**Background**

A young company develops hydrogenation catalysts with industrial partners. Its chemists run one pressure vessel at a time and lose days on each series. They need a six-station parallel pressure reactor for the laboratory bench. The first units must reach partner laboratories soon, so nothing may wait for long-lead tooling. It is a premium product: safety and uptime matter more than price, but waste does not pass.

**Goals**

- Six independent stirred vessels of 300 ml, each with a charge of up to 0.3 kg.
- Working limits of 150 bar and 300 °C, reached from room temperature within 45 minutes.
- Stirring at 1,500 rpm with 0.75 N m, with no hydrogen escaping along the stirrer.
- One person opens, empties and closes a station without tools, using no more than 70 N of hand force.
- A station cannot be opened under pressure, and takes in no gas while open.
- Excess pressure is let off before it reaches what the vessel is designed for.

**Constraints**

- About 20 units a year.
- At most 1,650 mm wide, 700 mm deep and 1,150 mm high, hoses included; at most 200 kg, lifted by its ends.
- It must not tip under a 250 N push at the top (IEC 61010-1).
- The control cabinet exists. It gives 230 V for heating and 24 V for the rest, through one multipole connector per station, and at most 6.5 kW in all.
- The site supplies nitrogen, hydrogen, compressed air and cooling water at 4 bar, and takes away exhaust.
- The maker has a general machine shop with sheet-metal work and assembly, and regular suppliers for castings, mouldings, weldments, extrusions, surface treatment, circuit boards and catalogue parts.

---

### What pressure does to a 300 ml vessel

I design vessel and closure for 200 bar, a third above the working limit. A bore of 60 mm and a depth of 107 mm give 302 ml to the rim. The end force is 20 MPa × 2,827 mm² = 57 kN. An 80 mm bore would raise it to 101 kN. A 50 mm bore would need a vessel 153 mm deep, which is harder to lift out under the dip tube.

With a 7 mm wall, the hoop stress at the bore is 20 × (37² + 30²)/(37² − 30²) = 97 MPa. The vessel is 316, for corrosion.

### What moves, and what stays still

| Choice | Taken | Set aside, and why |
|---|---|---|
| Opening | Fixed head, vessel lowered | Lifting head: gas, gauge and sampling tubes would all have to flex at pressure |
| Closure | Two hinged, grooved halves | Eight M10 bolts would carry 57 kN at 122 MPa, but six stations mean 48 bolts a round, and a tool |
| Stirrer | Magnets through a closed hood | A gland on the 8 mm shaft rubs at 0.63 m/s, wears, and then leaks hydrogen |
| Frame | Six bolted modules of slotted profile | One welded frame 1.4 m long needs a large fixture and machining after welding |

### A clamp that pressure cannot open

The flanges are 82 mm across. After their ramps, they bear on the clamp between 74.5 and 79 mm: 56.5 kN / 543 mm² = 104 MPa. The clamp's flanks are square, so pressure gives no opening force. The halves are tempered 420. Their peak stress is estimated at 210 MPa and needs a proof test. The groove's inner corners are drawn sharp; they need a radius and a fatigue sum.

An O-ring seals radially on the head's spigot, so the clamp needs no preload. A sprung bolt holds the latch. Two 6 mm pins drop into the shut halves. Their contact enables the gas inlet valves, and a solenoid lifts them only below 0.3 bar, where 85 N is left on the vessel. Without power the clamp stays locked.

Supply relief opens at 160 bar. The rupture disc bursts at 190 bar within 5 %, so at 199.5 bar at the latest.

### Torque through a 1.5 mm wall

The motor gives 0.17 N m at 7,500 rpm. Through a 5:1 gearbox at 90 % efficiency that is 0.76 N m at 1,500 rpm. The hood is 18 mm inside and 21 mm outside. At 200 bar its hoop stress is 20 × (10.5² + 9²)/(10.5² − 9²) = 131 MPa, and 149 MPa in the short foot below its thread, which is 20.6 mm outside. The ASME vessel code allows annealed 316 about 138 MPa at most, so the hood needs a thicker foot or a stronger steel, which the model does not have yet. Half a millimetre remains free on each side of the wall between the magnets. I estimate that the coupling slips at 0.9 N m, and at 0.83 N m when hot.

The lower bush is carbon-graphite, because it sits in the hot head. The filled PTFE bushes stand above a long neck. A 608 bearing carries the outer drive, and a pickup reads the inner rotor, so slip is noticed.

### 530 N on a 188 mm overhang

The block unit's weight and 420 N to press in the O-ring make 530 N, 188 mm ahead of the lead screw. The carriage's bushes stand 140 mm apart, so each pair takes 530 × 188/140 = 712 N. With dry bushes at 0.2 friction the screw must give about 530 + 2 × 0.2 × 712 = 815 N. One 6000 bearing takes this as thrust, at some 42 % of its static rating of about 1.96 kN. Handbooks allow so small a bearing only about 25 %, or 490 N, and cranking against a shut clamp takes it to about 70 %. It is overloaded: a thrust bearing must be added before release.

A Tr16x4 screw at 0.15 friction needs 1.4 N m. Mitre gears and shaft bushes bring this to an estimated 1.8 N m at the handwheel. At that friction its lead angle of 5° locks it, so no brake is needed. A motor on each lift would add six drives and a crushing hazard for a move made a few times a day.

A friction coupling slips at 2.1 N m, or 62 N on the handle at 34 mm radius. If someone cranks against a shut clamp, the head sees an estimated 1,000 N, with friction as low as 0.1. The 20 × 20 mm head arm then carries 1,000 N × 168 mm at its first column bolt. With the 6.6 mm hole, that gives 188 MPa, hence tempered 420. Pressure loads arm and lift until the clamp's 0.6 mm of play is taken up; from there on the clamp closes the loop. How much they carry by then is to be tested.

The stroke is 220 mm. Two pins in the block hold the vessel so that the lift pulls it off its seal. Turned back by 20°, it comes out with 26 mm to spare under the dip tube.

### Heat that stays in the block

Two 400 W cartridges heat each aluminium block. Block, vessel and a watery charge hold about 3.9 kJ/K, so 280 K takes 3.9 × 280/0.8 = 1,370 s, or 23 minutes without losses. Microporous lagging, 20 mm thick at the sides, and three necked steel posts separate the block from its housing.

One jointless cooling tube lies in a groove underneath. Its joints are outside the housing, so a leak cannot drip onto the heaters. The return carries steam and gets a corrugated stainless hose.

### Making 20 units without tooling

Most station pieces are made 120 times a year. That suits bar, plate and sheet, and no made piece waits for a mould or pattern.

| Pieces | Material | Process and what it asks |
|---|---|---|
| Rails, beams, uprights | 6063-T6 profile | Sawn and drilled; square ends |
| Columns | 6063-T6 box section | Sawn and milled; shims take up the bore's tolerance |
| Gear housing, carriage, column blocks, bracket, heating block | 6061-T6 | Milled; bores reached from one or two sides |
| Drive housing | 6061-T6 | Turned; pilots and set screws |
| Deck, apron, link strips | 5052-H32 | Laser-cut; apron and strips folded |
| Block housing's sheets, lift table | 304 | Laser-cut; folds where needed; table's dowel holes reamed |
| Vessel, head, drive body, hood | 316 | Turned; slots, ports and hexagons milled |
| Clamp halves, head arm | 420 | Milled from tempered bar |
| Magnet bell | 11SMnPb30 | Turned and nickel-plated; it carries the flux |
| Gas and coolant tubes | 316 | Sawn or bent; straight ends for ferrules |
| Supports of the gas mains | Acetal | Laser-cut, drilled and tapped |

Bought: gear motors, magnets, lead screws, gears, bearings, heaters, sensors, valves, flow controllers, fittings, seals, labels and fasteners.

### Lines and leads

Pressure tubes are rigid, with twin-ferrule joints that can be undone. Four air-operated valves, a flow controller and a hand bleed sit on each station's panel. Mains run behind the frame and end at the right upright. The leads and coolant lines that ride on the lift hang in loops.

### Putting it together, and getting back in

The modules are bolted together, then two beams go under them, then feet and decks. Lifts, block units and reactor heads are built aside and set in place. Uprights, piped panels and mains follow, and the outer drives last. A drive lifts off its hood without opening the pressure space. Heaters and block thermocouples come out downward, under a service cover.

### Verdicts

| Target | Verdict |
|---|---|
| Six 300 ml vessels | Met to the rim |
| 0.3 kg charge | Missed for watery charges and lighter solvents: the closed head takes up about 28 ml, so some 270 ml remain, and water swells by 40 % on its way to 300 °C. More than 270/1.4 = 193 ml of water would leave no gas space and drive the pressure up steeply, even after the heaters are cut, as the block is still hotter than the charge. I therefore limit watery charges to 170 ml, or 170 × 1.4 = 238 ml when hot. A label on the front of each block housing gives this limit, and the rupture disc is of a kind that opens fully on liquid too. As 0.3 kg of water needs 300 × 1.4 = 420 ml when hot, the buyer must choose before release between this limit and a larger vessel, which the model does not have. 0.3 kg of ethanol fills 380 ml even cold; limits for such solvents are still to be worked out and put on the label |
| 150 bar, 300 °C | Missed at 200 bar by the hood's foot, by the sum above. Once that is mended, to be tested: design-code check, proof test and hot leak test |
| 45 minutes to 300 °C | To be tested; 23 without losses |
| 1,500 rpm, 0.75 N m | To be tested hot; the motor's margin is only 0.01 N m, before friction in bearing and bushes and eddy currents in the hood. If these take more, a stronger motor is needed |
| No leak along the stirrer | To be leak-tested; there is no moving seal, but two silver gaskets |
| No tools, 70 N | No tools: met. Hand force: to be tested; 62 N at the coupling's setting, plus the friction of the wheel shaft's front bush |
| Interlocks | To be tested |
| Pressure relief | To be tested: the disc opens by 199.5 bar, but its flow in a runaway reaction is not yet shown |
| Size | Met: about 1,470 × 600 × 1,030 mm |
| 200 kg | To be weighed; planned at 155 kg, but the pieces add up to an estimated 177 kg |
| 250 N push | To be tested; about 300 N estimated |
| 6.5 kW | Met: 5.76 kW, or 6.1 kW with every supply line at its full current; one 46-pole connector serves each station |
| Cooling at 4 bar | To be tested |
| 20 a year, early units | Processes suit; supplier dates open |
| Cost | Not costed |

I accept some weak spots. A full stroke takes 55 turns of the wheel. The guide rods are only 22 mm apart, so the spigot and the vessel's mouth need 3.5 mm of lead-in. The aluminium block loses its temper at 300 °C, so it carries only small loads. One more point stays open: lifted by their ends, the beams alone would sag by about 8 mm at 200 kg. How far the whole frame sags, and what that does to the rigid mains, must be worked out before release, and the beams made stiffer if the mains are strained.

design.py (build123d, millimetres) builds the pieces and their assembly, and ends with product, the parts list, where each made piece names the folder of its shop programs. Its other words: bodies: what moves as one, the first standing still; joins: how the copies of a body hold; joints: a tree, each at 0 in the pose drawn; stops: copies that meet at the end of a range; couples: gears, screws, belts and cables; springs: their two ends; cables: drawn only; order: each copy with the way it comes from, and how far; show: about six seconds of the product at work; yearly: how many are made in a year; spec: the ratings, loads, sizes and flows of such a product; drives: what moves each axis; tools: tool points with their payload; tolerances: datums, sizes and fits that matter, by piece. Part 1 of 5:

FILE: design.py
"""Six-station parallel pressure reactor: stirred 300 ml autoclaves over heating blocks on hand-cranked lifts."""

import math

from build123d import *


# A station's own frame: x = 0 on its stirrer, y = 0 on the apron's face, z = 0 on the bench.
STATIONS = 6
PITCH = 235
LAST = STATIONS - 1
END = LAST * PITCH
AXIS_Y = 181

UP, DOWN = Vector(0, 0, 1), Vector(0, 0, -1)
RIGHT, LEFT = Vector(1, 0, 0), Vector(-1, 0, 0)
BACK, FRONT = Vector(0, 1, 0), Vector(0, -1, 0)
SIDES = (-1, 1)
BASE = (Align.CENTER, Align.CENTER, Align.MIN)
COARSE = {3: 0.5, 4: 0.7, 5: 0.8, 6: 1, 8: 1.25}
CLEAR = {3: 3.4, 4: 4.5, 5: 5.5, 6: 6.6, 8: 9}
LEAD_IN = 0.5
SLIP = 0.04  # off a spigot or journal that is pushed home by hand
BUSH_GRIP = 0.08  # on a polymer bush that is pressed in
DOWEL = (4, 20)  # ISO 2338 m6, in reamed holes
WASHER = (8.4, 16, 1.6)  # ISO 7089 M8
CLINCH = (4.2, 0.9, 6.3, 1.5)  # self-clinching nut M3: shank and its length, body and its height

# Frame: T-slot profile 30 x 30, slot 8
PROFILE, PROFILE_R, CORE_BORE = 30, 2, 6.8
HALF = PROFILE / 2
SLOT_W, SLOT_LIP, SLOT_INSIDE, SLOT_WALL, SLOT_FLOOR_W, SLOT_DEPTH = 8.2, 2.2, 16.5, 3, 8.9, 9
RAIL_X, RAIL_Z, RAIL_L = 92, 75, 370
RAIL_TOP, RAIL_FOOT = RAIL_Z + HALF, RAIL_Z - HALF
RAIL_NOSE = 2.5  # chamfer under the apron's bend
END_THREAD = 18
DECK_T = 3
DECK_Z = RAIL_TOP + DECK_T
FRAME_Y = DECK_T + RAIL_L
UPRIGHT_Y, UPRIGHT_TOP = FRAME_Y + HALF, 965
FRAME_BACK = FRAME_Y + PROFILE
UPRIGHT_XS = (-RAIL_X, END + RAIL_X)
CROSS_ZS = (740, 950)
CROSS_L = END + 2 * RAIL_X - PROFILE
SPACER_YS, SPACER_D = (60, 240), 20  # between neighbouring modules
SPACER_L = PITCH - 2 * RAIL_X - PROFILE
RAIL_XS = [i * PITCH + s * RAIL_X for i in range(STATIONS) for s in SIDES]
BEAM_YS, BEAM_OVER, BEAM_CAVITY = (110, 419), 10, 9  # two lengths of profile 30 x 60 lie under all modules; the unit is lifted by their ends
BEAM_L, BEAM_FOOT = END + 2 * (RAIL_X + BEAM_OVER), RAIL_FOOT - PROFILE
BEAM_BOLT_Y, LEDGE_SCREW_Y = BEAM_YS[0] + HALF, BEAM_YS[1] - HALF
FOOT_YS, FOOT_D, FOOT_H = (15, 352), 40, 14
BEAM_FOOT_Y = BEAM_YS[1] + HALF  # the five inner rear feet: with them here, the unit bears 300 N on its top rail without tipping
GUSSET_T, GUSSET_FRONT, GUSSET_TOP = 3, 285, 175
GUSSET_SCREWS = ((300, RAIL_Z), (UPRIGHT_Y, RAIL_Z), (UPRIGHT_Y, 160))

# Deck
DECK_W, DECK_SEAM, DECK_BACK, APRON_FOOT = 220, 76, 392, 53
SEAM_W, SEAM_L = 1.5, 178
APRON_SLIT, APRON_SLIT_X = (2.5, 7), 90  # as narrow as the laser cuts in this sheet
DECK_HOLE = (-8, 103)
NOTCH_X, NOTCH_Y = 71, 352
GEAR_SLOT_W, GEAR_SLOT_Y, GEAR_HOLE = 28, 297, 36
DECK_BOLT_YS = (35, 108, 328)
DECK_BOLTS = [(s * RAIL_X, y) for y in DECK_BOLT_YS for s in SIDES]
BAR_SCREW_X, CROSS_BAR_Y, HOUSING_SCREW_Y = 64, 90, 341
DECK_SCREWS = [(s * BAR_SCREW_X, y) for y in (CROSS_BAR_Y, HOUSING_SCREW_Y) for s in SIDES]
LINK_T, LINK_W, LINK_X, LINK_YS, LINK_SCALLOP, LINK_SLOT = 1.5, 47, 105, (12, 178), 9.5, 18
LINK_SCREWS = [(s * (PITCH / 2 - LINK_X), y) for y in LINK_YS for s in SIDES]

# Lift drive: handwheel, slip coupling, mitre pair and left-hand Tr16x4 screw; clockwise raises the block
WHEEL_D, WHEEL_Y, WHEEL_WEB, WHEEL_HUB_L, WHEEL_ANGLE = 80, -36, 3, 30, 27
CRANK_R, CRANK_D, CRANK_L = 34, 14, 58
SHAFT_D, KEY_W, KEY_L, KEY_DEPTH, KEY_AT, FLAT, FLAT_L = 10, 3, 16, 1.8, 13, 0.5, 8
BUSH_D, BUSH_L, BUSH_FLANGE_D, BUSH_FLANGE = 12, 10, 18, 1  # flanged polymer bushes
COUPLING_D, COUPLING_L, COUPLING_BORE_L, COUPLING_SCREW = 26, 36, 16, 8  # slips at 2.1 N m: it presses the vessel onto its seal, and spares the head when the clamp is shut
BAR_L, CROSS_BAR_W = 2 * RAIL_X - PROFILE, 15
GEAR_HOUSING_Y, GEAR_HOUSING_BOLT_YS = 308, (316, 346)
LEDGE_H, LEDGE_BACK, LEDGE_SCREW_X = 12, 414, 55  # the gear housing's foot on the rear beam
HOUSING_WINDOW, HOUSING_WINDOW_AT = (28, 68), (44, 350)
GEAR_ROOM_W, GEAR_ROOM_BACK, GEAR_ROOM_R = 34, 386, 5.5
MODULE, TEETH, GEAR_FACE, BACKLASH = 1.5, 20, 7, 0.15
GEAR_TOE, GEAR_BACK, GEAR_PIN = 11, 28, 23  # from the apex
GEAR_HUB_D, GEAR_PIN_D = 22, 4
LEAD_D, LEAD, STROKE = 16, 4, 220
NUT_D, NUT_L, NUT_FLANGE, NUT_SCREW_X = 22, 30, (44, 24, 8), 17

# Column and carriage
COLUMN_W, COLUMN_D, COLUMN_WALL, COLUMN_R, COLUMN_Y, COLUMN_TOP = 60, 50, 3, 4, 338, 675
COLUMN_MID = COLUMN_Y + COLUMN_D / 2
SCREW_Y, ROD_Y, ROD_X, ROD_D = 369, 350.5, 11, 12
GEAR_ROOM_Y = SCREW_Y - GEAR_BACK - BUSH_FLANGE
SHAFT_START = WHEEL_Y + WHEEL_WEB
COUPLING_Y = GEAR_HOUSING_Y - BUSH_FLANGE - 0.1
SHAFT_L = round(COUPLING_Y - COUPLING_L + COUPLING_BORE_L - SHAFT_START)
GEAR_SHAFT_L = round(SCREW_Y - GEAR_TOE - COUPLING_Y + COUPLING_BORE_L)
GEAR_SHAFT_Y = SCREW_Y - GEAR_TOE - GEAR_SHAFT_L
COUPLING_SCREW_YS = (COUPLING_Y - COUPLING_L + COUPLING_SCREW, COUPLING_Y - COUPLING_SCREW)
PLUG_PLAY, CARRIAGE_PLAY, BLOCK_R = 0.6, 1.2, 3  # a side, for the extruded bore's tolerance
COLUMN_SHIM = (44, 14, 1)  # foot and top block lie on the column's rear wall; the shim in front is picked to suit the tube
PLUG_FRONT, PLUG_BACK = COLUMN_WALL + COLUMN_SHIM[2] - COLUMN_D / 2, COLUMN_D / 2 - COLUMN_WALL
FOOT_BLOCK_H, TOP_BLOCK_H, CARRIAGE_H, BRACKET_SEAT = 90, 30, 160, 100  # the carriage's bushes lie 140 apart, for a load 188 ahead of the screw
STOP_Z = DECK_Z + FOOT_BLOCK_H
CARRIAGE_Z = STOP_Z + STROKE
CARRIAGE_TOP, BRACKET_TOP = CARRIAGE_Z + CARRIAGE_H, CARRIAGE_Z + BRACKET_SEAT
CARRIAGE_Y = COLUMN_Y + COLUMN_WALL + CARRIAGE_PLAY
TOP_BLOCK_Z = COLUMN_TOP - TOP_BLOCK_H
WINDOW_W, WINDOW_R, WINDOW_FOOT, WINDOW_TOP = 35, 4, STOP_Z - 2, BRACKET_TOP + 11
STOP_SCREW_Y, STOP_HEAD = 335.5, 4  # the top stop is set so that the block holds the vessel against the head
KEY_NOTCH_W, KEY_NOTCH_H = 24, 18
COLUMN_SCREW_X, COLUMN_SCREW_ZS = 15, (124, 668)
FOOT_SCREWS = [(s * 21.5, COLUMN_MID + t * 16) for s in SIDES for t in SIDES]
ROD_SOCKET, ROD_L = 22, 500
GUIDE_BUSH_D, GUIDE_BUSH_L = 14, 20
LEAD_BEARING = (10, 26, 8)  # 6000
SHIM = (10.1, 14, 1)
LOWER_BEARING_Z = RAIL_Z + GEAR_BACK + SHIM[2]
BEARING_SPACER_Z, BEARING_SPACER_BORE = LOWER_BEARING_Z + LEAD_BEARING[2], 10.2
BEARING_SPACER_L = STOP_Z - LEAD_BEARING[2] - BEARING_SPACER_Z
BRACKET_W, BRACKET_TOE, BRACKET_SOLE, BRACKET_KNEE, BRACKET_FACE, BRACKET_HEEL = 25, 270, 15, 70, 322, 334.5
BRACKET_SCREW_ZS, BRACKET_GRIP, TABLE_SCREW_YS, TABLE_DOWEL_YS = (420, 448, 476), 11, (280, 310), (295, 323)

# Block unit
TABLE_Z, TABLE_T, TABLE_W, TABLE_YS = 332, 6, 170, (95, 330)
TABLE_WINDOW = 110  # lets the service cover and the heaters out downward
SERVICE_COVER, SERVICE_SCREWS = 106, ((48, 0), (0, 48), (-48, 0), (0, -48))
TABLE_TOP = TABLE_Z + TABLE_T
CASE_W, CASE_D, CASE_Z, CASE_TOP, SHEET = 175, 168, 347, 559, 1.2
CASE_BACK = AXIS_Y + CASE_D / 2
CASE_BOLTS = [(s * 73, t * 76) for s in SIDES for t in SIDES]
TABLE_SPACER_D = 14
PLATE_T, CASE_SCREW_ZS = 10, (352, 546)
PLATE_W, PLATE_D = CASE_W - 2 * SHEET, CASE_D - 2 * SHEET
FRONT_SCREW_X, BACK_SCREW_X, SIDE_SCREW_Y = 80, 60, 72
SIDE_SCREWS = ((-SIDE_SCREW_Y, CASE_SCREW_ZS[0]), (SIDE_SCREW_Y, CASE_SCREW_ZS[0]), (SIDE_SCREW_Y, CASE_SCREW_ZS[1]))
VENT_L, VENT_W, VENT_Y, VENT_ZS, CASE_MOUTH = 43, 3, 32, (373, 386), 78
HOOD_LIP = 8  # the left wall is a panel of its own, as no brake folds so deep a U
CHARGE_LABEL, CHARGE_LABEL_Z = (90, 30, 0.5), 500  # more than 193 ml of water would fill the closed vessel at 300 C
FLOOR_TOP = CASE_Z + PLATE_T
HEAT_W, HEAT_Z, HEAT_H = 100, 430, 112
JACKET_T, JACKET_R, JACKET_PLAY, LAGGING_LID = 20, 8, 1.2, 15  # the play takes the hot block's growth
HEATERS, BLOCK_PROBES = ((-38, 38), (38, -38)), ((38, 38), (-38, -38))
HEATER_D, HEATER_L, HEATER_THREAD, BLOCK_PROBE_L, TAIL_L = 10, 90, (14, 1.5, 8), 30, 24
CUT_OUT, CUT_OUT_D = (0, 30), 16
SERVICE_HOLES = ((26, (*HEATERS, CUT_OUT)), (18, BLOCK_PROBES))  # each takes a socket spanner
POSTS, POST_D, POST_NECK, POST_STUD = ((0, -34), (-30, 17), (30, 17)), 14, 10, 12
COIL_X, COIL_FRONT, COIL_KNEE, COIL_GROOVE, COIL_WAY = 22, -18, 283, 6.5, 8  # one jointless tube, bedded in heat-transfer cement
COIL_PLATE_T = 3
COIL_PLATE_Z = HEAT_Z - COIL_PLATE_T
POST_L = COIL_PLATE_Z - FLOOR_TOP
COOLANT_VALVE, COOLANT_VALVE_SCREW, COOLANT_VALVE_H = (68, 310), 10, 24
COOLANT_PORT_Z, COOLANT_INLET, COOLANT_OUTLET_X = 13, 32, -28
COOLANT_CHECK = (-COOLANT_VALVE[0] - COOLANT_OUTLET_X, COOLANT_VALVE[1])
EARTH, LUG_T, LUG_L, LOCK_WASHER = (-50, 70), 0.8, 16, (4.3, 8, 0.5)
FRAME_EARTH = (64, 772)  # on the valve panel's back
BOX_W, BOX_D, BOX_Z, BOX_EAVE, BOX_SLOPE, BOX_LIP = 168, 55.5, 455, 561, 27, 14
BOX_PLAY, BOX_SCREW_X = 0.5, 50
BOX_SOCKETS = ((2, 45), (28, 45), (54, 45), (15, 22), (41, 22))  # x, and up the slope: heaters, earth, valve and two thermocouples
SOCKET_PLATE, SOCKET_PLATE_RUN = (140, 44), 34
GROMMET, GROMMET_HOLE, SMALL_HOLE, VALVE_LEAD_HOLE = (0, 520), 20, 7, (68, 35)
STRIP_Z, STRIP_SCREW_X, STRIP, TERMINAL_PITCH = 478, 35, (80, 15, 22), 9

# Vessel, head and clamp
JOINT_Z = 581
VESSEL_BORE, VESSEL_D, VESSEL_DEPTH, VESSEL_FLOOR, FLOOR_CORNER = 60, 74, 107, 12, 3  # 300 ml to the rim; works to 150 bar, designed for 200 bar at 300 C
VESSEL_Z = JOINT_Z - VESSEL_DEPTH - VESSEL_FLOOR
FLANGE_D, FLANGE_T, FLANGE_LEAD, WELL_PLAY = 82, 11, 0.8, 0.3
FLANGE_RAMP, MOUTH_LEAD = (1.5, 0.4), (0.9, 2.5)  # across and along: 15 degrees for the clamp's lips, 20 for the O-ring
BAYONET_Z, BAYONET_W, BAYONET_FLOOR, BAYONET_TURN = 7, 6, 33.4, 20  # locks clockwise, the way that the stirrer drags
DOG_D, DOG_L, DOG_THREAD, DOG_HEAD, DOG_SINK = 4.5, 3, 9, (8, 3.1), 3.5  # DIN 922 M6
BAYONET_REACH = (VESSEL_D * math.sin(math.radians(BAYONET_TURN / 2)) + DOG_D - BAYONET_W) / 2
SPIGOT_L, SPIGOT_NOSE, SPIGOT_RECESS = 17, (2.6, 4.5), (51, 9)  # the nose centres the rising vessel
SEAL_ROOT, SEAL_ZS, SEAL, BACKUP_T = 55, (-11, -5.5), (55, 3), 1.2  # 2.3 of land stay in the bore with the clamp's play taken up
HEAD_NECK_H, HEAD_D, HEAD_H = 17.5, 60, 27
HEAD_TOP = JOINT_Z + HEAD_H
DRIVE_THREAD, DRIVE_THREAD_ZS, DRIVE_SEAT, SHAFT_WAY = (18, 1.5), (3.5, 21.5), 3, 10
PORT_R, PORT_THREAD, PORT_BORE, PROBE_Z, PROBE_L = 23, (8, 1, 10), 4, 484, 190
PORT_ANGLES = {"probe": 29, "gauge": 100, "dip": 190, "fill": 262, "gas": 331}  # from the cluster's line; a spanner passes between any two
CLAMP_D, CLAMP_H, CLAMP_PLAY, CLAMP_GAP = 95, 34, 0.25, 0.3
CLAMP_Z = JOINT_Z - CLAMP_H / 2
GROOVE_PLAY = 0.3  # over and under the flanges: the hinge carries the halves clear of both
HINGE_Y, HINGE_D, KNUCKLE_R, KNUCKLE_ROOM, HEEL_L, HEEL_W, HALF_SWING = 57, 10, 8, 12, 18.5, 32, 40
HINGE_PLATE_Z, HINGE_PLATE_T, HINGE_PLATE_W = JOINT_Z + HEAD_NECK_H, 6, 62
HINGE_SCREW_R, HINGE_SCREW_ANGLES = 33.5, (60, 90, 120)
HEEL_STOP_Y, HEEL_STOP_D = 16, 8.5  # a screw's head behind the hinge, which each heel meets
HEEL_SCALLOP, HEEL_SCALLOP_R = (15, 22), 8.5  # the socket box's front plug sinks past the open heel
DETENT_R, DETENT_ANGLE, DIMPLE, PLUNGER_L = 17, -15, (2.5, 1.5), 14  # a ball holds each half wide open
DETENT = Vector(DETENT_R, 0).rotate(Axis.Z, DETENT_ANGLE)
PIN_HEAD, PIN_SLOT, PIN_PILOT, PIN_STUD, PIN_WASHER_GAP = (18, 3), (1.5, 1.2), 3, 15, 0.85
LUG_W, LUG_H, LUG_FRONT, LATCH_X, LATCH_Y = 18, 13, -61, 10, -54.5
LEVER_W, LEVER_H, LEVER_TAIL, LEVER_L, LEVER_NECK, LEVER_SWING = 13, 19, 8, 61, 42, 45
LEVER_TAIL_Y = 4.3  # this corner meets the ring at the end of the swing
LEVER_GAP, PIVOT_D, PIVOT_L = 0.7, 6, 16
LEVER_WINDOW, LEVER_RECESS, LEVER_RECESS_X, LEVER_MARKS = (11.25, 11), (14, 7, 0.5), 29.5, (25.5, 33.5)
CATCH_X, CATCH_D, CATCH_NECK, CATCH_GROOVE, CATCH_L, CATCH_STUD, CATCH_PLAY = 6, 9, 5.6, 4.4, 13.5, 5.5, 0.25
CATCH_Y = LATCH_Y + LEVER_W / 2
BOLT_D, BOLT_SEAT, BOLT_COLLAR, BOLT_STEM, BOLT_STROKE, BOLT_STUD = 4, 30, 1.5, 6, 3, 12  # the grip pulls it out of the catch's groove
BOLT_BUSH, BOLT_BUSH_HEAD, BOLT_BUSH_FLATS = (10, 1, 8), 3, 11
SPRING_WIRE, SPRING_D, SPRING_COILS, SPRING_FREE = 0.7, 8.6, 8, 36  # 8 N on the bolt
SPRING_X = BOLT_SEAT + BOLT_COLLAR
SPRING_L = LEVER_L - BOLT_BUSH[2] - SPRING_X
LUG_Z = CLAMP_Z + CLAMP_H - LUG_H
LEVER_Z = LUG_Z - LEVER_GAP - LEVER_H
GRIP_D, GRIP_L, GRIP_X = 14, 33, LEVER_L + BOLT_BUSH_HEAD + 0.3

# Head support
CLUSTER_ANGLE = 40
NECK_Z, NECK_H, NECK_D = 640, 20, 20
CAP_W, CAP_T, CAP_GAP, CAP_SCREW_X = 36, 16, 0.5, 14
ARM_W, ARM_T, ARM_FRONT, RISER_L = 20, 20, 228, 28
COLUMN_CAP_T, COLUMN_CAP_KNEE = 3, 325
ARM_Z = COLUMN_TOP + COLUMN_CAP_T
HOLDER_BOLT_YS, ARM_BOLT_YS = (235, 249), (349, 378)
HOLDER_DOWELS, ARM_DOWELS, DOWEL_DEPTH = ((-6, 242), (6, 242)), ((-6, 357), (6, 370)), 10
PORT_NOTCHES = {"probe": 14, "gauge": 18}  # in the holder, open at the side: each lets its port's nut pass

# Clamp lock: two pins drop through the hinge plate into the heels of the shut halves, and a solenoid on the neck holder lifts them
LOCK_R, LOCK_PIN, LOCK_GUIDE, LOCK_HOLE, LOCK_BITE, LOCK_STROKE = 26, (6, 30), 6.2, 6.5, 5, 6  # the pins are ISO 2338 m6
LOCK_X, LOCK_Y, _ = Vector(0, HINGE_Y) + Vector(LOCK_R, 0).rotate(Axis.Z, DETENT_ANGLE)
LOCK_BAR_W, LOCK_BAR_T, LOCK_SEAT = 12, 6, 5.98  # the pins' seats are reamed undersize, for a press fit
LOCK_PIN_Z = CLAMP_Z + CLAMP_H - LOCK_BITE
LOCK_BAR_TOP = LOCK_PIN_Z + LOCK_PIN[1]
LOCK_SIZE, LOCK_Z, LOCK_SCREWS, LOCK_LEAD_Z = (24, 34, 44), 630, ((233, 645), (241, 653)), 657
CORE_X, CORE_Y = -(ARM_W + LOCK_SIZE[0]) / 2, 71
CORE_D, CORE_GUIDE, ARMATURE = 8, 12, (14, 20)

# Magnetic drive, from the head upward
GASKET_T = 1
BODY_Z = JOINT_Z + DRIVE_SEAT + GASKET_T
BODY_NOSE, BODY_HEX, BODY_HEX_Z, BODY_TOP, HOOD_SEAT = 15.5, 19, HEAD_TOP + 1.5, 674, 663
BODY_HEX_TOP = NECK_Z - 3
HOOD_THREAD, HOOD_D, HOOD_BORE, HOOD_ROOF, HOOD_TIP_D, HOOD_TOP = (22, 1), 21, 18, 715, 16, 729
HOOD_HEX, HOOD_HEX_H = 13, 5
HOOD_Z = HOOD_SEAT + GASKET_T
STIRRER_D, STIRRER_BUSH, THRUST_WASHER, NOSE_BUSH_BORE = 8, (8.3, 12, 6), (8.3, 15, 1.5), 8.15
NOSE_RECESS = 1  # the graphite bush stands back from the gasket, so that steel alone presses the silver
ROTOR_D, ROTOR_L, STIRRER_STUD = 17, 48.5, 10
ROTOR_Z = HOOD_SEAT + THRUST_WASHER[2] + 0.1
IMPELLER_Z, IMPELLER_D, IMPELLER_H, IMPELLER_HUB, BLADE_T = 484, 28, 10, 12, 2
BELL_Z, BELL_D, BELL_TOP, BELL_HUB, BELL_SCREW_Z, MAGNET_RING = 688, 30, 750, 17, 745, (22, 26, 26)  # the ring ends well above the speed pickup, which reads the inner rotor alone
PICKUP_Z, PICKUP_RS, PICKUP_THREAD = 678, (11.5, 30), (5, 0.5)
SLEEVE_Z, SLEEVE_TOP, SLEEVE_D, SLEEVE_BORE, SLEEVE_LIP = 660.5, 729, 37, 31, (26, 1)
LANTERN_Z, LANTERN_TOP, LANTERN_D, LANTERN_SEAT = 722, 785, 33, 24
LANTERN_WINDOW = (17, 8)
DRIVE_BEARING, DRIVE_BEARING_Z = (8, 22, 7), 758  # 608
DRIVE_SHAFT_Z, SOCKET_Z, DRIVE_SHAFT_TOP, SOCKET_D, OUTPUT_D, OUTPUT_L = 731, 806, 824, 15, 6, 20
COVER_FOOT_D, COVER_D, COVER_KNEE, COVER_TOP, COVER_SPIGOT, COVER_BORE = 28, 48, 871, 930, 19.9, 42
MOTOR_FLANGE_Z, MOTOR_FLANGE_D, MOTOR_FLANGE_T, MOTOR_PILOT, MOTOR_PCD = 826, 31, 6, (16, 3), 22
GEARBOX_D, GEARBOX_L, MOTOR_D, MOTOR_L, RATIO = 28, 24, 40, 48, 5
GEARBOX_Z = MOTOR_FLANGE_Z + MOTOR_FLANGE_T
MOTOR_Z = GEARBOX_Z + GEARBOX_L
MOTOR_SCREWS = [(MOTOR_PCD / 2 * math.cos(math.radians(a)), MOTOR_PCD / 2 * math.sin(math.radians(a))) for a in range(45, 360, 90)]
LID_RIM, LID_SPIGOT, LID_SOCKET_X = 2, 6, 13
BOARD_D, BOARD_T, BOARD_POSTS, BOARD_POST_L, BOARD_WAY = 40, 1.6, ((7, 14), (-7, -14)), 12, 6
BOARD_TOP = COVER_TOP - LID_SPIGOT - BOARD_POST_L
BOARD_PLUGS = {"signal": (LID_SOCKET_X, 0), "hall": (3, -13), "pickup": (-3, 9)}  # the Hall plug, under the board, goes in from the side
PICKUP_LEAD_Z, LEAD_SLEEVE = 919, (2.2, 4, 4)
SLEEVE_SCREWS = ((667, BACK), (725.5, FRONT))
LANTERN_SCREW_Z, SOCKET_SCREW_Z = 781, 818
FLANGE_SCREW_Z, LID_SCREW_Z = MOTOR_FLANGE_Z + MOTOR_FLANGE_T / 2, COVER_TOP - LID_SPIGOT / 2
M12, MOTOR_SOCKET_H, BOX_SOCKET_H, PLUG_H = (12, 1), 27, 19.5, 39  # M12 x 1 round connectors, IEC 61076-2; pins on the apparatus, sleeves on the leads
PLUG_NUT, PLUG_THREAD, MOTOR_SOCKET_STUD, BOX_SOCKET_STUD = 13, 9, 8, 10

# Tubes and twin-ferrule fittings: outside diameter in inch sizes -> wall, bend radius, nut across flats and its length, depth of the tube's seat, centre to nut face
T16, T8, T4, T38 = 1.59, 3.18, 6.35, 9.53
WALL = {T16: 0.4, T8: 0.7, T4: 0.9, T38: 1.2}
BEND = {T16: 5, T8: 7, T4: 13, T38: 24}
FERRULE_NUT = {T16: 8, T8: 11, T4: 14, T38: 17.5}
NUT_LENGTH = {T16: 8, T8: 12, T4: 12.7, T38: 14}
INSERT = {T16: 8.6, T8: 12.7, T4: 15.2, T38: 16.8}
REACH = {T16: 18, T8: 22.5, T4: 27, T38: 30.5}
SEAT = {d: REACH[d] - INSERT[d] for d in REACH}
VALVE_REACH, STUB_REACH = 26, 17.5
VALVE_SEAT = VALVE_REACH - INSERT[T8]

# Gauge cluster: u along its line, v across it, turned about the stirrer
CLUSTER = Pos(0, AXIS_Y) * Rot(0, 0, CLUSTER_ANGLE)
PORTS = {name: (PORT_R * math.cos(math.radians(a)), PORT_R * math.sin(math.radians(a))) for name, a in PORT_ANGLES.items()}
LINE_V, LINE_Z = PORTS["gauge"][1], 670
BURST_U, SENSOR_U, GAUGE_U, GAUGE_Z, GAUGE_D, GAUGE_STEM = -49, -83, -117, 766, 50, 66
BURST_TOP, SENSOR_TOP, GAUGE_FACE = 797, 797, -18
TEE_W, TEE_ZS, TEE_SCREW, SENSOR_THREAD = 20, (-8, 16), (5.5, -2), (12, 1.5, 9)  # the transmitter's block tee
SENSOR_H = SENSOR_TOP - LINE_Z - TEE_ZS[1]
STAY_T, STAY_W, STAY_Z, STAY_ARM, GAUGE_SCREW_U = 4, 21, 654, 16, 8  # ties block tee and gauge to the sampling valve's strap
STAY_V = LINE_V + TEE_W / 2
STAY_SCREWS = [(u + s * du, z) for u, du, z in ((SENSOR_U, TEE_SCREW[0], LINE_Z + TEE_SCREW[1]), (GAUGE_U, GAUGE_SCREW_U, GAUGE_Z)) for s in SIDES]
SAMPLE_U, SAMPLE_V, SAMPLE_BODY, SAMPLE_Z, SAMPLE_PORT_Z, HANDLE_Z = -84, -23.5, (25, 19, 38), 665, 672, 744
SAMPLE_SCREW_U, SAMPLE_SCREW_Z, STRAP_T, STRAP_W, STRAP_JOG, STRAP_KNEE = 6.5, 692, 4, 13, (-24, -30), -60
SAMPLE_HOLES, SPOUT_REACH, SPOUT_U = ((-5, 4), (5, -3), (-4, 28.5), (4, 28.5)), 22, -126
DIP_Z, SPOUT_Z = 484, 640  # the spout ends downward, over a vial

# Gas panel
PANEL_X, PANEL_W, PANEL_ZS, PANEL_T, PANEL_SCREW_X = -4, 176, (722, 965), 4, 64
PANEL_Y, PANEL_HOLE = FRAME_Y - PANEL_T, (-67, 779)
PANEL_SCREWS = [(PANEL_X + s * PANEL_SCREW_X, z) for s in SIDES for z in CROSS_ZS]
GAS_Y, CHAIN_X, RETURN_X, EXHAUST_X, WRAP_X, WRAP_Y = 340, 36, 69, 78, 114, 410
VALVES = {"nitrogen": (CHAIN_X, 950), "exhaust": (CHAIN_X, 845), "bypass": (-31, 842), "dosing": (-78, 822)}
ACTUATOR_D, LONG_ACTUATOR, SHORT_ACTUATOR, AIR_ELBOW = 48, 63, 46, (7, 15)
VALVE_FOOT = ((6, -28), (16, -28))
VALVE_SCREWS = [(x + dx, z + dz) for x, z in VALVES.values() for dx, dz in VALVE_FOOT]
CHAIN_ZS = [VALVES["exhaust"][1] - VALVE_REACH - STUB_REACH - k * (STUB_REACH + REACH[T8]) for k in range(3)]
BRANCH_Z = VALVES["bypass"][1] + VALVE_REACH + STUB_REACH
CHECK_L, CROSSOVER_Z, LOOP_TOP = 34, 893, 993
CHECK_SEAT = SEAT[T8] + CHECK_L  # from the centre of the fitting that a check valve is plugged into
METER_XS, METER_ZS, METER_SEAM_Z, METER_PORT_X, METER_PORT_Z, METER_NUT = (-38, 26), (708, 730, 790), 760, -31, 719, 16
METER_SCREWS, METER_LEAD = ((-25, 763), (15, 763)), (15, 778)
PILOT, PILOT_SIZE, PILOT_SCREW_X = (-31, 794), (50, 26, 28), 19
HOSE_HOLES = {"exhaust": (18, 893), "bypass": (-16, 893), "dosing": (-58, 866)}
CONNECTOR, CONNECTOR_SCREW_X, GLAND_D, GLAND_H = (90, 40, 36), 54, 10, 6
UPPER_GLANDS, UPPER_GLAND_Y = {"pressure": -39, "pilots": -26, "phases": -13, "switch": 0, "signal": 13, "flow": 26, "earth": 39}, 409
LOWER_GLANDS, LOWER_GLAND_Y = (-38, -25, -13, 0, 13, 25, 38), 434
BLEED_X, BLEED_Z, BLEED_W, BLEED_KNOB, BLEED_SCREW = -64, 907, 20, (18, 14), (5.5, 19)  # hand valve from the headspace to the exhaust main, behind the panel
BLEED_Y = FRAME_Y + BLEED_W / 2
BLEED_SCREWS = [(BLEED_X + s * BLEED_SCREW[0], BLEED_Z + BLEED_SCREW[1]) for s in SIDES]
BLEED_KNEE, BLEED_BACK, BLEED_LOW = 876, 420, 776
SWITCH_THREAD, SWITCH_L = (10, 1, 6), 34

# Mains behind the frame: x of the branch, y, z
MAINS = {"nitrogen": (CHAIN_X, 422, 922), "hydrogen": (-38, 438, 890), "exhaust": (36, 440, 811), "burst": (-78, 456, 853), "supply": (-78, 420, 694), "return": (-78, 420, 644)}
RELIEF_XS, RELIEF_Z, RELIEF_TOP, FILTER_REACH = (75, 80), 952, 1013, 18
RELIEF_OUTLETS = (135, 90)  # degrees from +x
INLET, INLET_SCREW = (24, 18, 20), (8, -6)
INLETS = [Vector(x + REACH[T4] + FILTER_REACH, *MAINS[name][1:]) for name, x in zip(("nitrogen", "hydrogen"), RELIEF_XS)]
INLET_SCREWS = [inlet + Vector(s * INLET_SCREW[0], INLET[1] / 2, s * INLET_SCREW[1]) for inlet in INLETS for s in SIDES]
ELBOW_EAR, ELBOW_SCREW, WALL_POST = 8, 16, 13  # the exhaust and the large mains end in wall elbows on the right upright
ELBOW_FOOT = MAINS["supply"][1] - FRAME_BACK
ELBOW_POST_L, EXHAUST_POST_L = (MAINS[name][1] - ELBOW_FOOT - FRAME_BACK for name in ("burst", "exhaust"))
EXHAUST_POST_Z = MAINS["exhaust"][2] - ELBOW_SCREW
ELBOW_SCREW_ZS = [MAINS[name][2] + s * ELBOW_SCREW for name in ("return", "supply", "burst") for s in SIDES]
INLET_PLATE_T, INLET_SPINE, INLET_POST_Z = 6, 14, 940  # holds both gas inlets on the upright
INLET_PLATE_Y = INLET_SCREWS[-1].Y
INLET_POST_L, FILTER_POST_L = round(INLET_PLATE_Y - FRAME_BACK), round(INLET_PLATE_Y - INLET_SCREWS[0].Y)
RETURN_ELBOW, RETURN_KNEE_X, RETURN_LOOP_Z = Vector(92, MAINS["return"][1], 450), 30, 215  # the return hose hangs behind the deck in a U of 84 radius
SUPPORT_X, SUPPORT_T, SUPPORT_SCREW_ZS, SUPPORT_BACK = -1, 10, (868, 912), 450
PIPE_CLAMP, PIPE_CLAMP_SCREW, BURST_CLAMP_X = (26, 26, 32), 11, 52
CLAMP_POST_L = MAINS["burst"][1] - PIPE_CLAMP[1] / 2 - FRAME_Y
STRIP_X, CLAMP_STRIP = 100, (22, 4, (628, 753))
RATING_PLATE, RATING_X, RATING_Z, RATING_SCREW = (94, 1.5, 68), 96, 564, 6
REGULATOR_Z, REGULATOR = 540, (40, 37, 40)


def uv(u, v, z):
    """A point of the gauge cluster in the station's frame."""
    return (CLUSTER * Pos(u, v, z)).position


COIL_Z, COIL_END_Z = HEAT_Z + T4 / 2, TABLE_TOP + COOLANT_PORT_Z + SEAT[T4]
COIL_LEG = [(*COOLANT_CHECK, COIL_END_Z), (*COOLANT_CHECK, COIL_Z), (-COIL_X, COIL_KNEE, COIL_Z), (-COIL_X, AXIS_Y + COIL_FRONT, COIL_Z)]

# Corners of the bent tubes, end to end
TUBES = {
    "Cooling coil": (T4, [*COIL_LEG, *((-x, y, z) for x, y, z in COIL_LEG[::-1])]),
    "Dip tube": (T8, [uv(*PORTS["dip"], DIP_Z), uv(*PORTS["dip"], 642), uv(-48, SAMPLE_V, SAMPLE_PORT_Z), uv(SAMPLE_U + VALVE_SEAT, SAMPLE_V, SAMPLE_PORT_Z)]),
    "Sample spout": (T16, [uv(SAMPLE_U - SPOUT_REACH + INSERT[T16], SAMPLE_V, SAMPLE_PORT_Z), uv(SPOUT_U, SAMPLE_V, SAMPLE_PORT_Z), uv(SPOUT_U, SAMPLE_V, SPOUT_Z)]),
    "Gauge feed": (T4, [uv(*PORTS["gauge"], HEAD_TOP + SEAT[T4]), uv(*PORTS["gauge"], LINE_Z), uv(BURST_U + SEAT[T4], LINE_V, LINE_Z)]),
    "Gauge tube": (T8, [uv(SENSOR_U - SEAT[T8], LINE_V, LINE_Z), uv(GAUGE_U, LINE_V, LINE_Z), uv(GAUGE_U, LINE_V, GAUGE_Z - GAUGE_STEM + INSERT[T8])]),
    "Burst tube": (T4, [uv(BURST_U, LINE_V, BURST_TOP - INSERT[T4]), uv(BURST_U, LINE_V, 815), (-62, 172, 955), (*MAINS["burst"][:2], LOOP_TOP + 3), Vector(MAINS["burst"]) + UP * SEAT[T4]]),
    "Gas capillary": (T16, [uv(*PORTS["gas"], HEAD_TOP + SEAT[T16]), uv(*PORTS["gas"], 648), (CHAIN_X, GAS_Y, 672), (CHAIN_X, GAS_Y, CHAIN_ZS[2] - SEAT[T16])]),
    "Nitrogen loop": (T8, [(CHAIN_X, GAS_Y, VALVES["nitrogen"][1] + VALVE_SEAT), (CHAIN_X, GAS_Y, LOOP_TOP), (*MAINS["nitrogen"][:2], LOOP_TOP), Vector(MAINS["nitrogen"]) + UP * CHECK_SEAT]),
    "Hydrogen loop": (T8, [(VALVES["bypass"][0], GAS_Y, BRANCH_Z + SEAT[T8]), (VALVES["bypass"][0], GAS_Y, LOOP_TOP), (*MAINS["hydrogen"][:2], LOOP_TOP), Vector(MAINS["hydrogen"]) + UP * SEAT[T8]]),
    "Hydrogen link": (T8, [(VALVES["bypass"][0] - SEAT[T8], GAS_Y, BRANCH_Z), (VALVES["dosing"][0], GAS_Y, BRANCH_Z), (VALVES["dosing"][0], GAS_Y, VALVES["dosing"][1] + VALVE_SEAT)]),
    "Nitrogen feed": (T8, [(CHAIN_X, GAS_Y, VALVES["nitrogen"][1] - VALVE_SEAT), (CHAIN_X, GAS_Y, 910), (RETURN_X, GAS_Y - 12, 876), (RETURN_X, GAS_Y, CHAIN_ZS[2]), (CHAIN_X + SEAT[T8], GAS_Y, CHAIN_ZS[2])]),
    "Exhaust arch": (T8, [(CHAIN_X, GAS_Y, VALVES["exhaust"][1] + VALVE_SEAT), (CHAIN_X, GAS_Y, CROSSOVER_Z), (EXHAUST_X, GAS_Y, CROSSOVER_Z), (EXHAUST_X, GAS_Y, MAINS["exhaust"][2] + CHECK_SEAT)]),
    "Exhaust capillary": (T16, [(x, y, MAINS["exhaust"][2]) for x, y in ((EXHAUST_X + SEAT[T16], GAS_Y), (WRAP_X, GAS_Y), (WRAP_X, WRAP_Y), (MAINS["exhaust"][0], WRAP_Y), (MAINS["exhaust"][0], MAINS["exhaust"][1] - SEAT[T16]))]),
    "Bypass tube": (T8, [(CHAIN_X - CHECK_SEAT, GAS_Y, CHAIN_ZS[0]), (VALVES["bypass"][0], GAS_Y, CHAIN_ZS[0]), (VALVES["bypass"][0], GAS_Y, VALVES["bypass"][1] - VALVE_SEAT)]),
    "Meter inlet": (T8, [(VALVES["dosing"][0], GAS_Y, VALVES["dosing"][1] - VALVE_SEAT), (VALVES["dosing"][0], GAS_Y, METER_PORT_Z), (METER_XS[0] - METER_NUT + INSERT[T8], GAS_Y, METER_PORT_Z)]),
    "Meter outlet": (T8, [(METER_PORT_X, GAS_Y, METER_ZS[1] + METER_NUT - INSERT[T8]), (METER_PORT_X, GAS_Y, CHAIN_ZS[1]), (CHAIN_X - CHECK_SEAT, GAS_Y, CHAIN_ZS[1])]),
    "Bleed inlet": (T8, [(BLEED_X, BLEED_Y, BLEED_Z - SEAT[T8]), (BLEED_X, BLEED_Y, BLEED_KNEE), (CHAIN_X, BLEED_Y, CHAIN_ZS[0]), (CHAIN_X, GAS_Y + SEAT[T8], CHAIN_ZS[0])]),
    "Bleed outlet": (T8, [(BLEED_X, BLEED_Y + SEAT[T8], BLEED_Z), (BLEED_X, BLEED_BACK, BLEED_Z), (BLEED_X, BLEED_BACK, BLEED_LOW), (*MAINS["exhaust"][:2], BLEED_LOW), Vector(MAINS["exhaust"]) + DOWN * SEAT[T8]]),
    "Return riser": (T38, [(COOLANT_CHECK[0], y, TABLE_TOP + COOLANT_PORT_Z) for y in (COOLANT_CHECK[1] + COOLANT_INLET - INSERT[T38], RETURN_ELBOW.Y)] + [(RETURN_KNEE_X, RETURN_ELBOW.Y, RETURN_ELBOW.Z), RETURN_ELBOW + LEFT * SEAT[T38]]),
}
# Straight tubes: diameter, length
PIPES = {
    "Gas main": (T4, PITCH - 2 * SEAT[T4]),
    "Large main": (T38, PITCH - 2 * SEAT[T38]),
    "Large tail": (T38, RAIL_X - MAINS["burst"][0] - 2 * SEAT[T38]),
    "Hydrogen tail": (T4, RELIEF_XS[1] - MAINS["hydrogen"][0] - 2 * SEAT[T4]),
    "Exhaust tail": (T4, RAIL_X - MAINS["exhaust"][0] - 2 * SEAT[T4]),
    "Nitrogen riser": (T4, RELIEF_Z + INSERT[T4] - MAINS["nitrogen"][2] - SEAT[T4]),
    "Hydrogen riser": (T4, RELIEF_Z + INSERT[T4] - MAINS["hydrogen"][2] - SEAT[T4]),
}


def thread(male, size, start, end):
    return {"male": male, "d": size[0], "pitch": size[1], "from": list(start), "to": list(end)}


def coarse(d):
    return d, COARSE[d]


# Threads between made pieces, each in its piece's own frame
THREADS = {
    "Reactor head": [thread(False, DRIVE_THREAD, (0, 0, HEAD_H), (0, 0, DRIVE_SEAT + 4))],
    "Drive body": [thread(True, DRIVE_THREAD, *((0, 0, z) for z in DRIVE_THREAD_ZS)), thread(False, HOOD_THREAD, (0, 0, BODY_TOP - BODY_Z), (0, 0, HOOD_SEAT + 3 - BODY_Z))],
    "Pressure hood": [thread(True, HOOD_THREAD, (0, 0, 2.5), (0, 0, 9.5))],
    "Stirrer shaft": [thread(True, coarse(6), (0, 0, 0), (0, 0, STIRRER_STUD - 2)), thread(True, coarse(6), (0, 0, ROTOR_Z - IMPELLER_Z + STIRRER_STUD), (0, 0, ROTOR_Z - IMPELLER_Z + 2))],
    "Impeller": [thread(False, coarse(6), (0, 0, IMPELLER_H), (0, 0, 0))],
    "Block post": [thread(True, coarse(5), (0, 0, POST_L + POST_STUD), (0, 0, POST_L + 2))],
    "Heating block": [thread(False, coarse(5), (x, y, 0), (x, y, POST_STUD - 1)) for x, y in POSTS],
    "Right clamp": [thread(False, coarse(5), *((CATCH_X, CATCH_Y + depth, LEVER_Z + LEVER_H / 2 - CLAMP_Z) for depth in (0, CATCH_STUD + 1)))],
    "Catch stud": [thread(True, coarse(5), (0, 0, -CATCH_STUD), (0, 0, -1.5))],
    "Latch lever": [thread(False, BOLT_BUSH[:2], *((LEVER_L - depth, 0, LEVER_H / 2) for depth in (0, BOLT_BUSH[2] + 2)))],
    "Latch bush": [thread(True, BOLT_BUSH[:2], (0, 0, -BOLT_BUSH[2]), (0, 0, -1.5))],
}


# ---------------------------------------------------------------- features

def at(point, way=UP, x_dir=None):
    """A place whose z points along way."""
    return Plane(point, x_dir=x_dir, z_dir=way).location


def brick(xs, ys, zs, mode=Mode.ADD):
    with Locations((min(xs), min(ys), min(zs))):
        Box(*(max(v) - min(v) for v in (xs, ys, zs)), align=Align.MIN, mode=mode)


def boss(d, start, way, length):
    with Locations(at(start, way)):
        Cylinder(d / 2, length, align=BASE)


def hexagon(across, start, way, length, mode=Mode.ADD):
    with BuildSketch(Plane(start, z_dir=way)) as shape:
        RegularPolygon(across / 2, 6, major_radius=False)
    extrude(shape.sketch, length, dir=way, mode=mode)


def drill(d, way, spots, depth, lead=0):
    """Holes that run from the spots along way, with a lead-in chamfer."""
    with Locations(*(at(spot, way) for spot in spots)):
        Cylinder(d / 2, depth, align=BASE, mode=Mode.SUBTRACT)
        if lead:
            Cone(d / 2 + lead, d / 2, lead, align=BASE, mode=Mode.SUBTRACT)


def tap(d, way, spots, depth, pitch=None):
    """Blind tapped holes, drilled three pitches deeper than the thread."""
    pitch = pitch or COARSE[d]
    drill(d, way, spots, depth)
    drill(round(d - pitch, 1), way, spots, depth + 3 * pitch)


def dowel_holes(way, spots, depth):
    """Blind reamed holes, drilled a little deeper."""
    drill(DOWEL[0], way, spots, depth)
    drill(DOWEL[0] - 0.2, way, spots, depth + 0.6)
    with Locations(*(at(Vector(spot) + way * (depth + 0.6), way) for spot in spots)):
        Cone(DOWEL[0] / 2 - 0.1, 0, 0.7, align=BASE, mode=Mode.SUBTRACT)


def turn(start, outside, inside=()):
    """Revolves steps of (diameter or (from, to), end height[, chamfer]) about z; square outer corners get a chamfer."""
    def side(steps):
        z, points = start, []
        for d, end, *size in steps:
            first, last = d if isinstance(d, tuple) else (d, d)
            points += [(first / 2, z, *(size or [LEAD_IN])), (last / 2, end, *(size or [LEAD_IN]))]
            z = end
        return points

    ring = side(outside) + side(inside or [(0, outside[-1][1])])[::-1]
    ring = [p for p, q in zip(ring, ring[1:] + ring[:1]) if p[:2] != q[:2]]
    outline = []
    for before, corner, after in zip(ring[-1:] + ring, ring, ring[1:] + ring[:1]):
        here = Vector(corner[:2])
        into, out = here - Vector(before[:2]), Vector(after[:2]) - here
        size = min(corner[2], math.floor(4 * min(into.length, out.length)) / 10)
        if corner[0] and size and abs(into.dot(out)) < 1e-6 and into.cross(out).Z > 0:
            outline += [here - into.normalized() * size, here + out.normalized() * size]
        else:
            outline.append(here)
    with BuildSketch(Plane.XZ) as section:
        Polygon(*outline, align=None)
    revolve(section.sketch, Axis.Z)


def outline(*corners):
    """A face inside corners of (x, y[, radius])."""
    with BuildSketch() as shape:
        Polygon(*(c[:2] for c in corners), align=None)
        for x, y, *radius in corners:
            if radius:
                fillet(shape.vertices().sort_by_distance((x, y, 0))[0], radius[0])
    face = shape.face()
    return face if face.normal_at().Z > 0 else -face


def folded(t, *corners):
    """The section of a sheet whose middle runs through the corners, bent at a radius of one thickness."""
    with BuildSketch() as shape:
        with BuildLine():
            FilletPolyline(*corners, radius=1.5 * t)
            offset(amount=t / 2, side=Side.BOTH)
        make_face()
        for tip, toward in ((corners[0], corners[1]), (corners[-1], corners[-2])):
            with Locations(Location(tip, math.degrees(math.atan2(tip[1] - toward[1], tip[0] - toward[0])))):
                Rectangle(t, 1.2 * t, align=(Align.MIN, Align.CENTER), mode=Mode.SUBTRACT)
    return shape.face()


def t_slot():
    """A slot that opens toward +x, from the middle of the profile's core."""
    floor, lip = HALF - SLOT_DEPTH, HALF - SLOT_LIP
    flank = [(HALF + 1, SLOT_W / 2), (lip, SLOT_W / 2), (lip, SLOT_INSIDE / 2), (lip - SLOT_WALL, SLOT_INSIDE / 2), (floor, SLOT_FLOOR_W / 2)]
    return outline(*flank, *((x, -y) for x, y in flank[::-1]))


def t_slot_section():
    with BuildSketch() as shape:
        RectangleRounded(PROFILE, PROFILE, PROFILE_R)
        with PolarLocations(0, 4):
            add(t_slot(), mode=Mode.SUBTRACT)
        Circle(CORE_BORE / 2, mode=Mode.SUBTRACT)
    return shape.sketch


def beam_section():
    """Two cores, each with three slots, and a cavity between them."""
    quarter = [(SLOT_DEPTH, SLOT_FLOOR_W / 2), (BEAM_CAVITY / 2, SLOT_DEPTH), (BEAM_CAVITY / 2, HALF - SLOT_LIP)]
    half = quarter + [(-x, y) for x, y in quarter[::-1]]
    with BuildSketch() as shape:
        RectangleRounded(2 * PROFILE, PROFILE, PROFILE_R)
        with Locations(*(Location((s * HALF, 0), angle) for s in SIDES for angle in (90, -90, 90 - 90 * s))):
            add(t_slot(), mode=Mode.SUBTRACT)
        with GridLocations(PROFILE, 0, 2, 1):
            Circle(CORE_BORE / 2, mode=Mode.SUBTRACT)
        Polygon(*half, *((-x, -y) for x, y in half), align=None, mode=Mode.SUBTRACT)
    return shape.sketch


def column_plug(height, side, front, back):
    """A block in the column's bore, with this play at its sides."""
    with BuildSketch() as shape:
        with Locations((0, (front + back) / 2)):
            RectangleRounded(COLUMN_W - 2 * (COLUMN_WALL + side), back - front, BLOCK_R)
    extrude(shape.sketch, height)


def polar(r, angles):
    return [(r * math.cos(math.radians(a)), r * math.sin(math.radians(a))) for a in angles]


def across(u, v):
    """A cluster point seen from the stirrer's axis."""
    return uv(u, v, 0).X, uv(u, v, 0).Y - AXIS_Y


# ---------------------------------------------------------------- frame and deck

def make_base_rail():
    """Along y from its front end; +x is the module's outer side."""
    with BuildPart() as rail:
        extrude(Plane.XZ * t_slot_section(), RAIL_L, dir=BACK)
        for s in SIDES:
            extrude(Plane.YZ * outline((0, s * HALF), (RAIL_NOSE, s * HALF), (0, s * (HALF - RAIL_NOSE))), HALF, both=True, mode=Mode.SUBTRACT)
        drill(8, BACK, [(0, 0, 0)], END_THREAD)
        drill(8, FRONT, [(0, RAIL_L, 0)], END_THREAD)
        for ys, way in ((GEAR_HOUSING_BOLT_YS, LEFT), (SPACER_YS, RIGHT)):
            spots = [BACK * (y - DECK_T) - way * HALF for y in ys]
            drill(CLEAR[6], way, spots, PROFILE)
            drill(11, way, spots, SLOT_DEPTH)
    return rail.part

def make_base_beam():
    """Along x from its left end; its rear core is pierced at every rail, for a bolt in front and a foot's stem behind"""
    with BuildPart() as beam:
        extrude(Plane.YZ * beam_section(), BEAM_L, dir=RIGHT)
        drill(CLEAR[8], DOWN, [(x - RAIL_XS[0] + BEAM_OVER, HALF, HALF) for x in RAIL_XS], PROFILE)
    return beam.part


def make_upright():
    with BuildPart() as post:
        extrude(t_slot_section(), UPRIGHT_TOP - RAIL_FOOT)
        spots = [(HALF, 0, z - RAIL_FOOT) for z in CROSS_ZS]
        drill(8.5, LEFT, spots, PROFILE)
        drill(14, LEFT, spots, SLOT_DEPTH)
        drill(8.5, FRONT, [(0, HALF, HALF)], PROFILE)
        for way in (FRONT, BACK):  # the foot screw's head lies on the core, whichever way round the upright stands
            drill(14, way, [(UP - way) * HALF], SLOT_DEPTH)
    return post.part


def make_cross_rail():
    with BuildPart() as rail:
        extrude(Plane.YZ * t_slot_section(), CROSS_L)
        drill(8, RIGHT, [(0, 0, 0)], END_THREAD)
        drill(8, LEFT, [(CROSS_L, 0, 0)], END_THREAD)
    return rail.part


def make_rail_spacer():
    with BuildPart() as spacer:
        turn(0, [(SPACER_D, SPACER_L)], [(6, SPACER_L, 0)])
    return spacer.part


def make_gusset():
    """In the flat: x runs backward from the upright's middle, y up from the rail's."""
    toe, top = GUSSET_FRONT - UPRIGHT_Y, GUSSET_TOP - RAIL_Z
    with BuildPart() as gusset:
        extrude(outline((toe, -HALF, 3), (HALF, -HALF, 3), (HALF, top, 3), (-HALF, top, 3), (-HALF, HALF - 3, 10), (toe, HALF - 3, 3)), GUSSET_T)
        drill(CLEAR[6], UP, [(y - UPRIGHT_Y, z - RAIL_Z, 0) for y, z in GUSSET_SCREWS], GUSSET_T)
    return gusset.part


def make_apron():
    """Origin on the front face, level with the deck's underside."""
    with BuildPart() as apron:
        extrude(Plane.YZ * folded(DECK_T, (DECK_T / 2, APRON_FOOT - RAIL_TOP), (DECK_T / 2, DECK_T / 2), (DECK_SEAM, DECK_T / 2)), DECK_W / 2, both=True)
        drill(CLEAR[8], UP, [(x, y, 0) for x, y in DECK_BOLTS if y < DECK_SEAM], DECK_T)
        drill(3, UP, [(s * LINK_X, LINK_YS[0], 0) for s in SIDES], DECK_T)
        drill(CLEAR[8], BACK, [(s * RAIL_X, 0, -HALF) for s in SIDES], DECK_T)
        drill(SHAFT_D + 2, BACK, [(0, 0, -HALF)], DECK_T)
        for s in SIDES:
            brick([s * APRON_SLIT_X + t * APRON_SLIT[0] / 2 for t in SIDES], (0, 2 * DECK_T), (DECK_T - APRON_SLIT[1], DECK_T), Mode.SUBTRACT)
    return apron.part


def make_deck():
    edge = [(SEAM_L / 2, DECK_SEAM + SEAM_W), (SEAM_L / 2, DECK_SEAM), (DECK_W / 2, DECK_SEAM), (DECK_W / 2, NOTCH_Y, 2), (NOTCH_X, NOTCH_Y, 2), (NOTCH_X, DECK_BACK, 2)]
    with BuildPart() as deck:
        with BuildSketch():
            add(outline(*edge, *((-x, *rest) for x, *rest in edge[::-1])))
            with Locations((0, (GEAR_SLOT_Y + SCREW_Y) / 2)):
                RectangleRounded(GEAR_SLOT_W, SCREW_Y - GEAR_SLOT_Y, 2, mode=Mode.SUBTRACT)
            with Locations((0, SCREW_Y - GEAR_HOLE / 8)):
                RectangleRounded(GEAR_HOLE - 3, GEAR_HOLE * 1.25, 4, mode=Mode.SUBTRACT)
        extrude(amount=DECK_T)
        drill(CLEAR[8], UP, [(x, y, 0) for x, y in DECK_BOLTS if y > DECK_SEAM], DECK_T)
        drill(CLEAR[4], UP, [(x, y, 0) for x, y in (*DECK_SCREWS, DECK_HOLE)], DECK_T)
        drill(5.2, UP, [(x, y, 0) for x, y in FOOT_SCREWS], DECK_T)
        drill(3, UP, [(s * LINK_X, LINK_YS[1], 0) for s in SIDES], DECK_T)
    return deck.part


def make_link_strip():
    """Covers the gap between two decks; origin on the aprons' face, level with the deck's top."""
    bolt_x = PITCH / 2 - RAIL_X
    with BuildPart() as strip:
        extrude(Plane.YZ * folded(LINK_T, (-LINK_T / 2, APRON_FOOT - DECK_Z), (-LINK_T / 2, LINK_T / 2), (NOTCH_Y, LINK_T / 2)), LINK_W / 2, both=True)
        brick((-LINK_SLOT / 2, LINK_SLOT / 2), (-LINK_T, 3), (-6, LINK_T), Mode.SUBTRACT)
        drill(2 * LINK_SCALLOP, UP, [(s * bolt_x, y, 0) for s in SIDES for y in DECK_BOLT_YS], LINK_T)
        drill(2 * LINK_SCALLOP, FRONT, [(s * bolt_x, 0, RAIL_Z - DECK_Z) for s in SIDES], LINK_T)
        drill(CLEAR[3], UP, [(x, y, 0) for x, y in LINK_SCREWS], LINK_T)
    return strip.part


# ---------------------------------------------------------------- lift

def make_gear_housing():
    """Spans the rails under the column, with a ledge on the rear beam; origin where the gears' axes cross"""
    front, room = GEAR_HOUSING_Y - SCREW_Y, GEAR_ROOM_Y - SCREW_Y
    with BuildPart() as housing:
        brick((-BAR_L / 2, BAR_L / 2), (front, DECK_BACK - SCREW_Y), (-HALF, HALF))
        brick((-BAR_L / 2, BAR_L / 2), (front, LEDGE_BACK - SCREW_Y), (-HALF, LEDGE_H - HALF))
        with BuildSketch():
            with Locations((0, room)):
                RectangleRounded(GEAR_ROOM_W, GEAR_ROOM_BACK - GEAR_ROOM_Y, GEAR_ROOM_R, align=(Align.CENTER, Align.MIN))
            with Locations(*((s * HOUSING_WINDOW_AT[0], HOUSING_WINDOW_AT[1] - SCREW_Y) for s in SIDES)):
                RectangleRounded(*HOUSING_WINDOW, GEAR_ROOM_R)
        extrude(amount=HALF, both=True, mode=Mode.SUBTRACT)
        drill(CLEAR[8], UP, [(s * LEDGE_SCREW_X, LEDGE_SCREW_Y - SCREW_Y, -HALF) for s in SIDES], LEDGE_H)
        drill(BUSH_D, BACK, [(0, front, 0)], room - front, LEAD_IN)
        drill(5.2, DOWN, [(x, y - SCREW_Y, HALF) for x, y in FOOT_SCREWS], PROFILE)
        tap(4, DOWN, [(s * BAR_SCREW_X, HOUSING_SCREW_Y - SCREW_Y, HALF) for s in SIDES], 9)
        for s in SIDES:
            tap(6, LEFT * s, [(s * BAR_L / 2, y - SCREW_Y, 0) for y in GEAR_HOUSING_BOLT_YS], 11)
    return housing.part


def make_cross_bar():
    """Carries the wheel shaft's front bush under the deck"""
    with BuildPart() as bar:
        Box(BAR_L - 2, CROSS_BAR_W, PROFILE)
        drill(BUSH_D, BACK, [(0, -CROSS_BAR_W / 2, 0)], CROSS_BAR_W, LEAD_IN)
        tap(4, DOWN, [(s * BAR_SCREW_X, 0, HALF) for s in SIDES], 9)
    return bar.part


def screw_flat(z):
    brick((SHAFT_D / 2 - FLAT, SHAFT_D), (-SHAFT_D, SHAFT_D), (z - FLAT_L / 2, z + FLAT_L / 2), Mode.SUBTRACT)


def make_wheel_shaft():
    """Along z from the handwheel's end; keyway and flat face +x."""
    with BuildPart() as shaft:
        turn(0, [(SHAFT_D, SHAFT_L)])
        with BuildSketch(Plane.YZ.offset(SHAFT_D / 2)):
            with Locations((0, KEY_AT)):
                SlotOverall(KEY_L, KEY_W, rotation=90)
        extrude(amount=-KEY_DEPTH, mode=Mode.SUBTRACT)
        screw_flat(COUPLING_SCREW_YS[0] - SHAFT_START)
        tap(4, UP, [(0, 0, 0)], 9)
    return shaft.part


def make_gear_shaft():
    """Along z from the slip coupling; flat and cross hole face +x"""
    with BuildPart() as shaft:
        turn(0, [(SHAFT_D, GEAR_SHAFT_L)])
        screw_flat(COUPLING_SCREW_YS[1] - GEAR_SHAFT_Y)
        drill(GEAR_PIN_D, LEFT, [(SHAFT_D / 2, 0, SCREW_Y - GEAR_PIN - GEAR_SHAFT_Y)], SHAFT_D)
    return shaft.part


def make_column():
    face = Plane.XZ.offset(COLUMN_D / 2)
    with BuildPart() as column:
        with BuildSketch():
            RectangleRounded(COLUMN_W, COLUMN_D, COLUMN_R)
            RectangleRounded(COLUMN_W - 2 * COLUMN_WALL, COLUMN_D - 2 * COLUMN_WALL, COLUMN_R - COLUMN_WALL, mode=Mode.SUBTRACT)
        extrude(amount=COLUMN_TOP - DECK_Z)
        with BuildSketch(face):
            with Locations((0, WINDOW_FOOT - DECK_Z)):
                RectangleRounded(WINDOW_W, WINDOW_TOP - WINDOW_FOOT, WINDOW_R, align=(Align.CENTER, Align.MIN))
            RectangleRounded(KEY_NOTCH_W, 2 * KEY_NOTCH_H, WINDOW_R)
        extrude(amount=-COLUMN_WALL, mode=Mode.SUBTRACT)
        for t in SIDES:
            drill(CLEAR[5], FRONT * t, [(s * COLUMN_SCREW_X, t * COLUMN_D / 2, z - DECK_Z) for s in SIDES for z in COLUMN_SCREW_ZS], COLUMN_WALL)
    return column.part


def make_column_shim():
    width, height, t = COLUMN_SHIM
    with BuildPart() as shim:
        with BuildSketch():
            RectangleRounded(width, height, 2)
        extrude(amount=t)
        drill(CLEAR[5], UP, [(s * COLUMN_SCREW_X, 0, 0) for s in SIDES], t)
    return shim.part
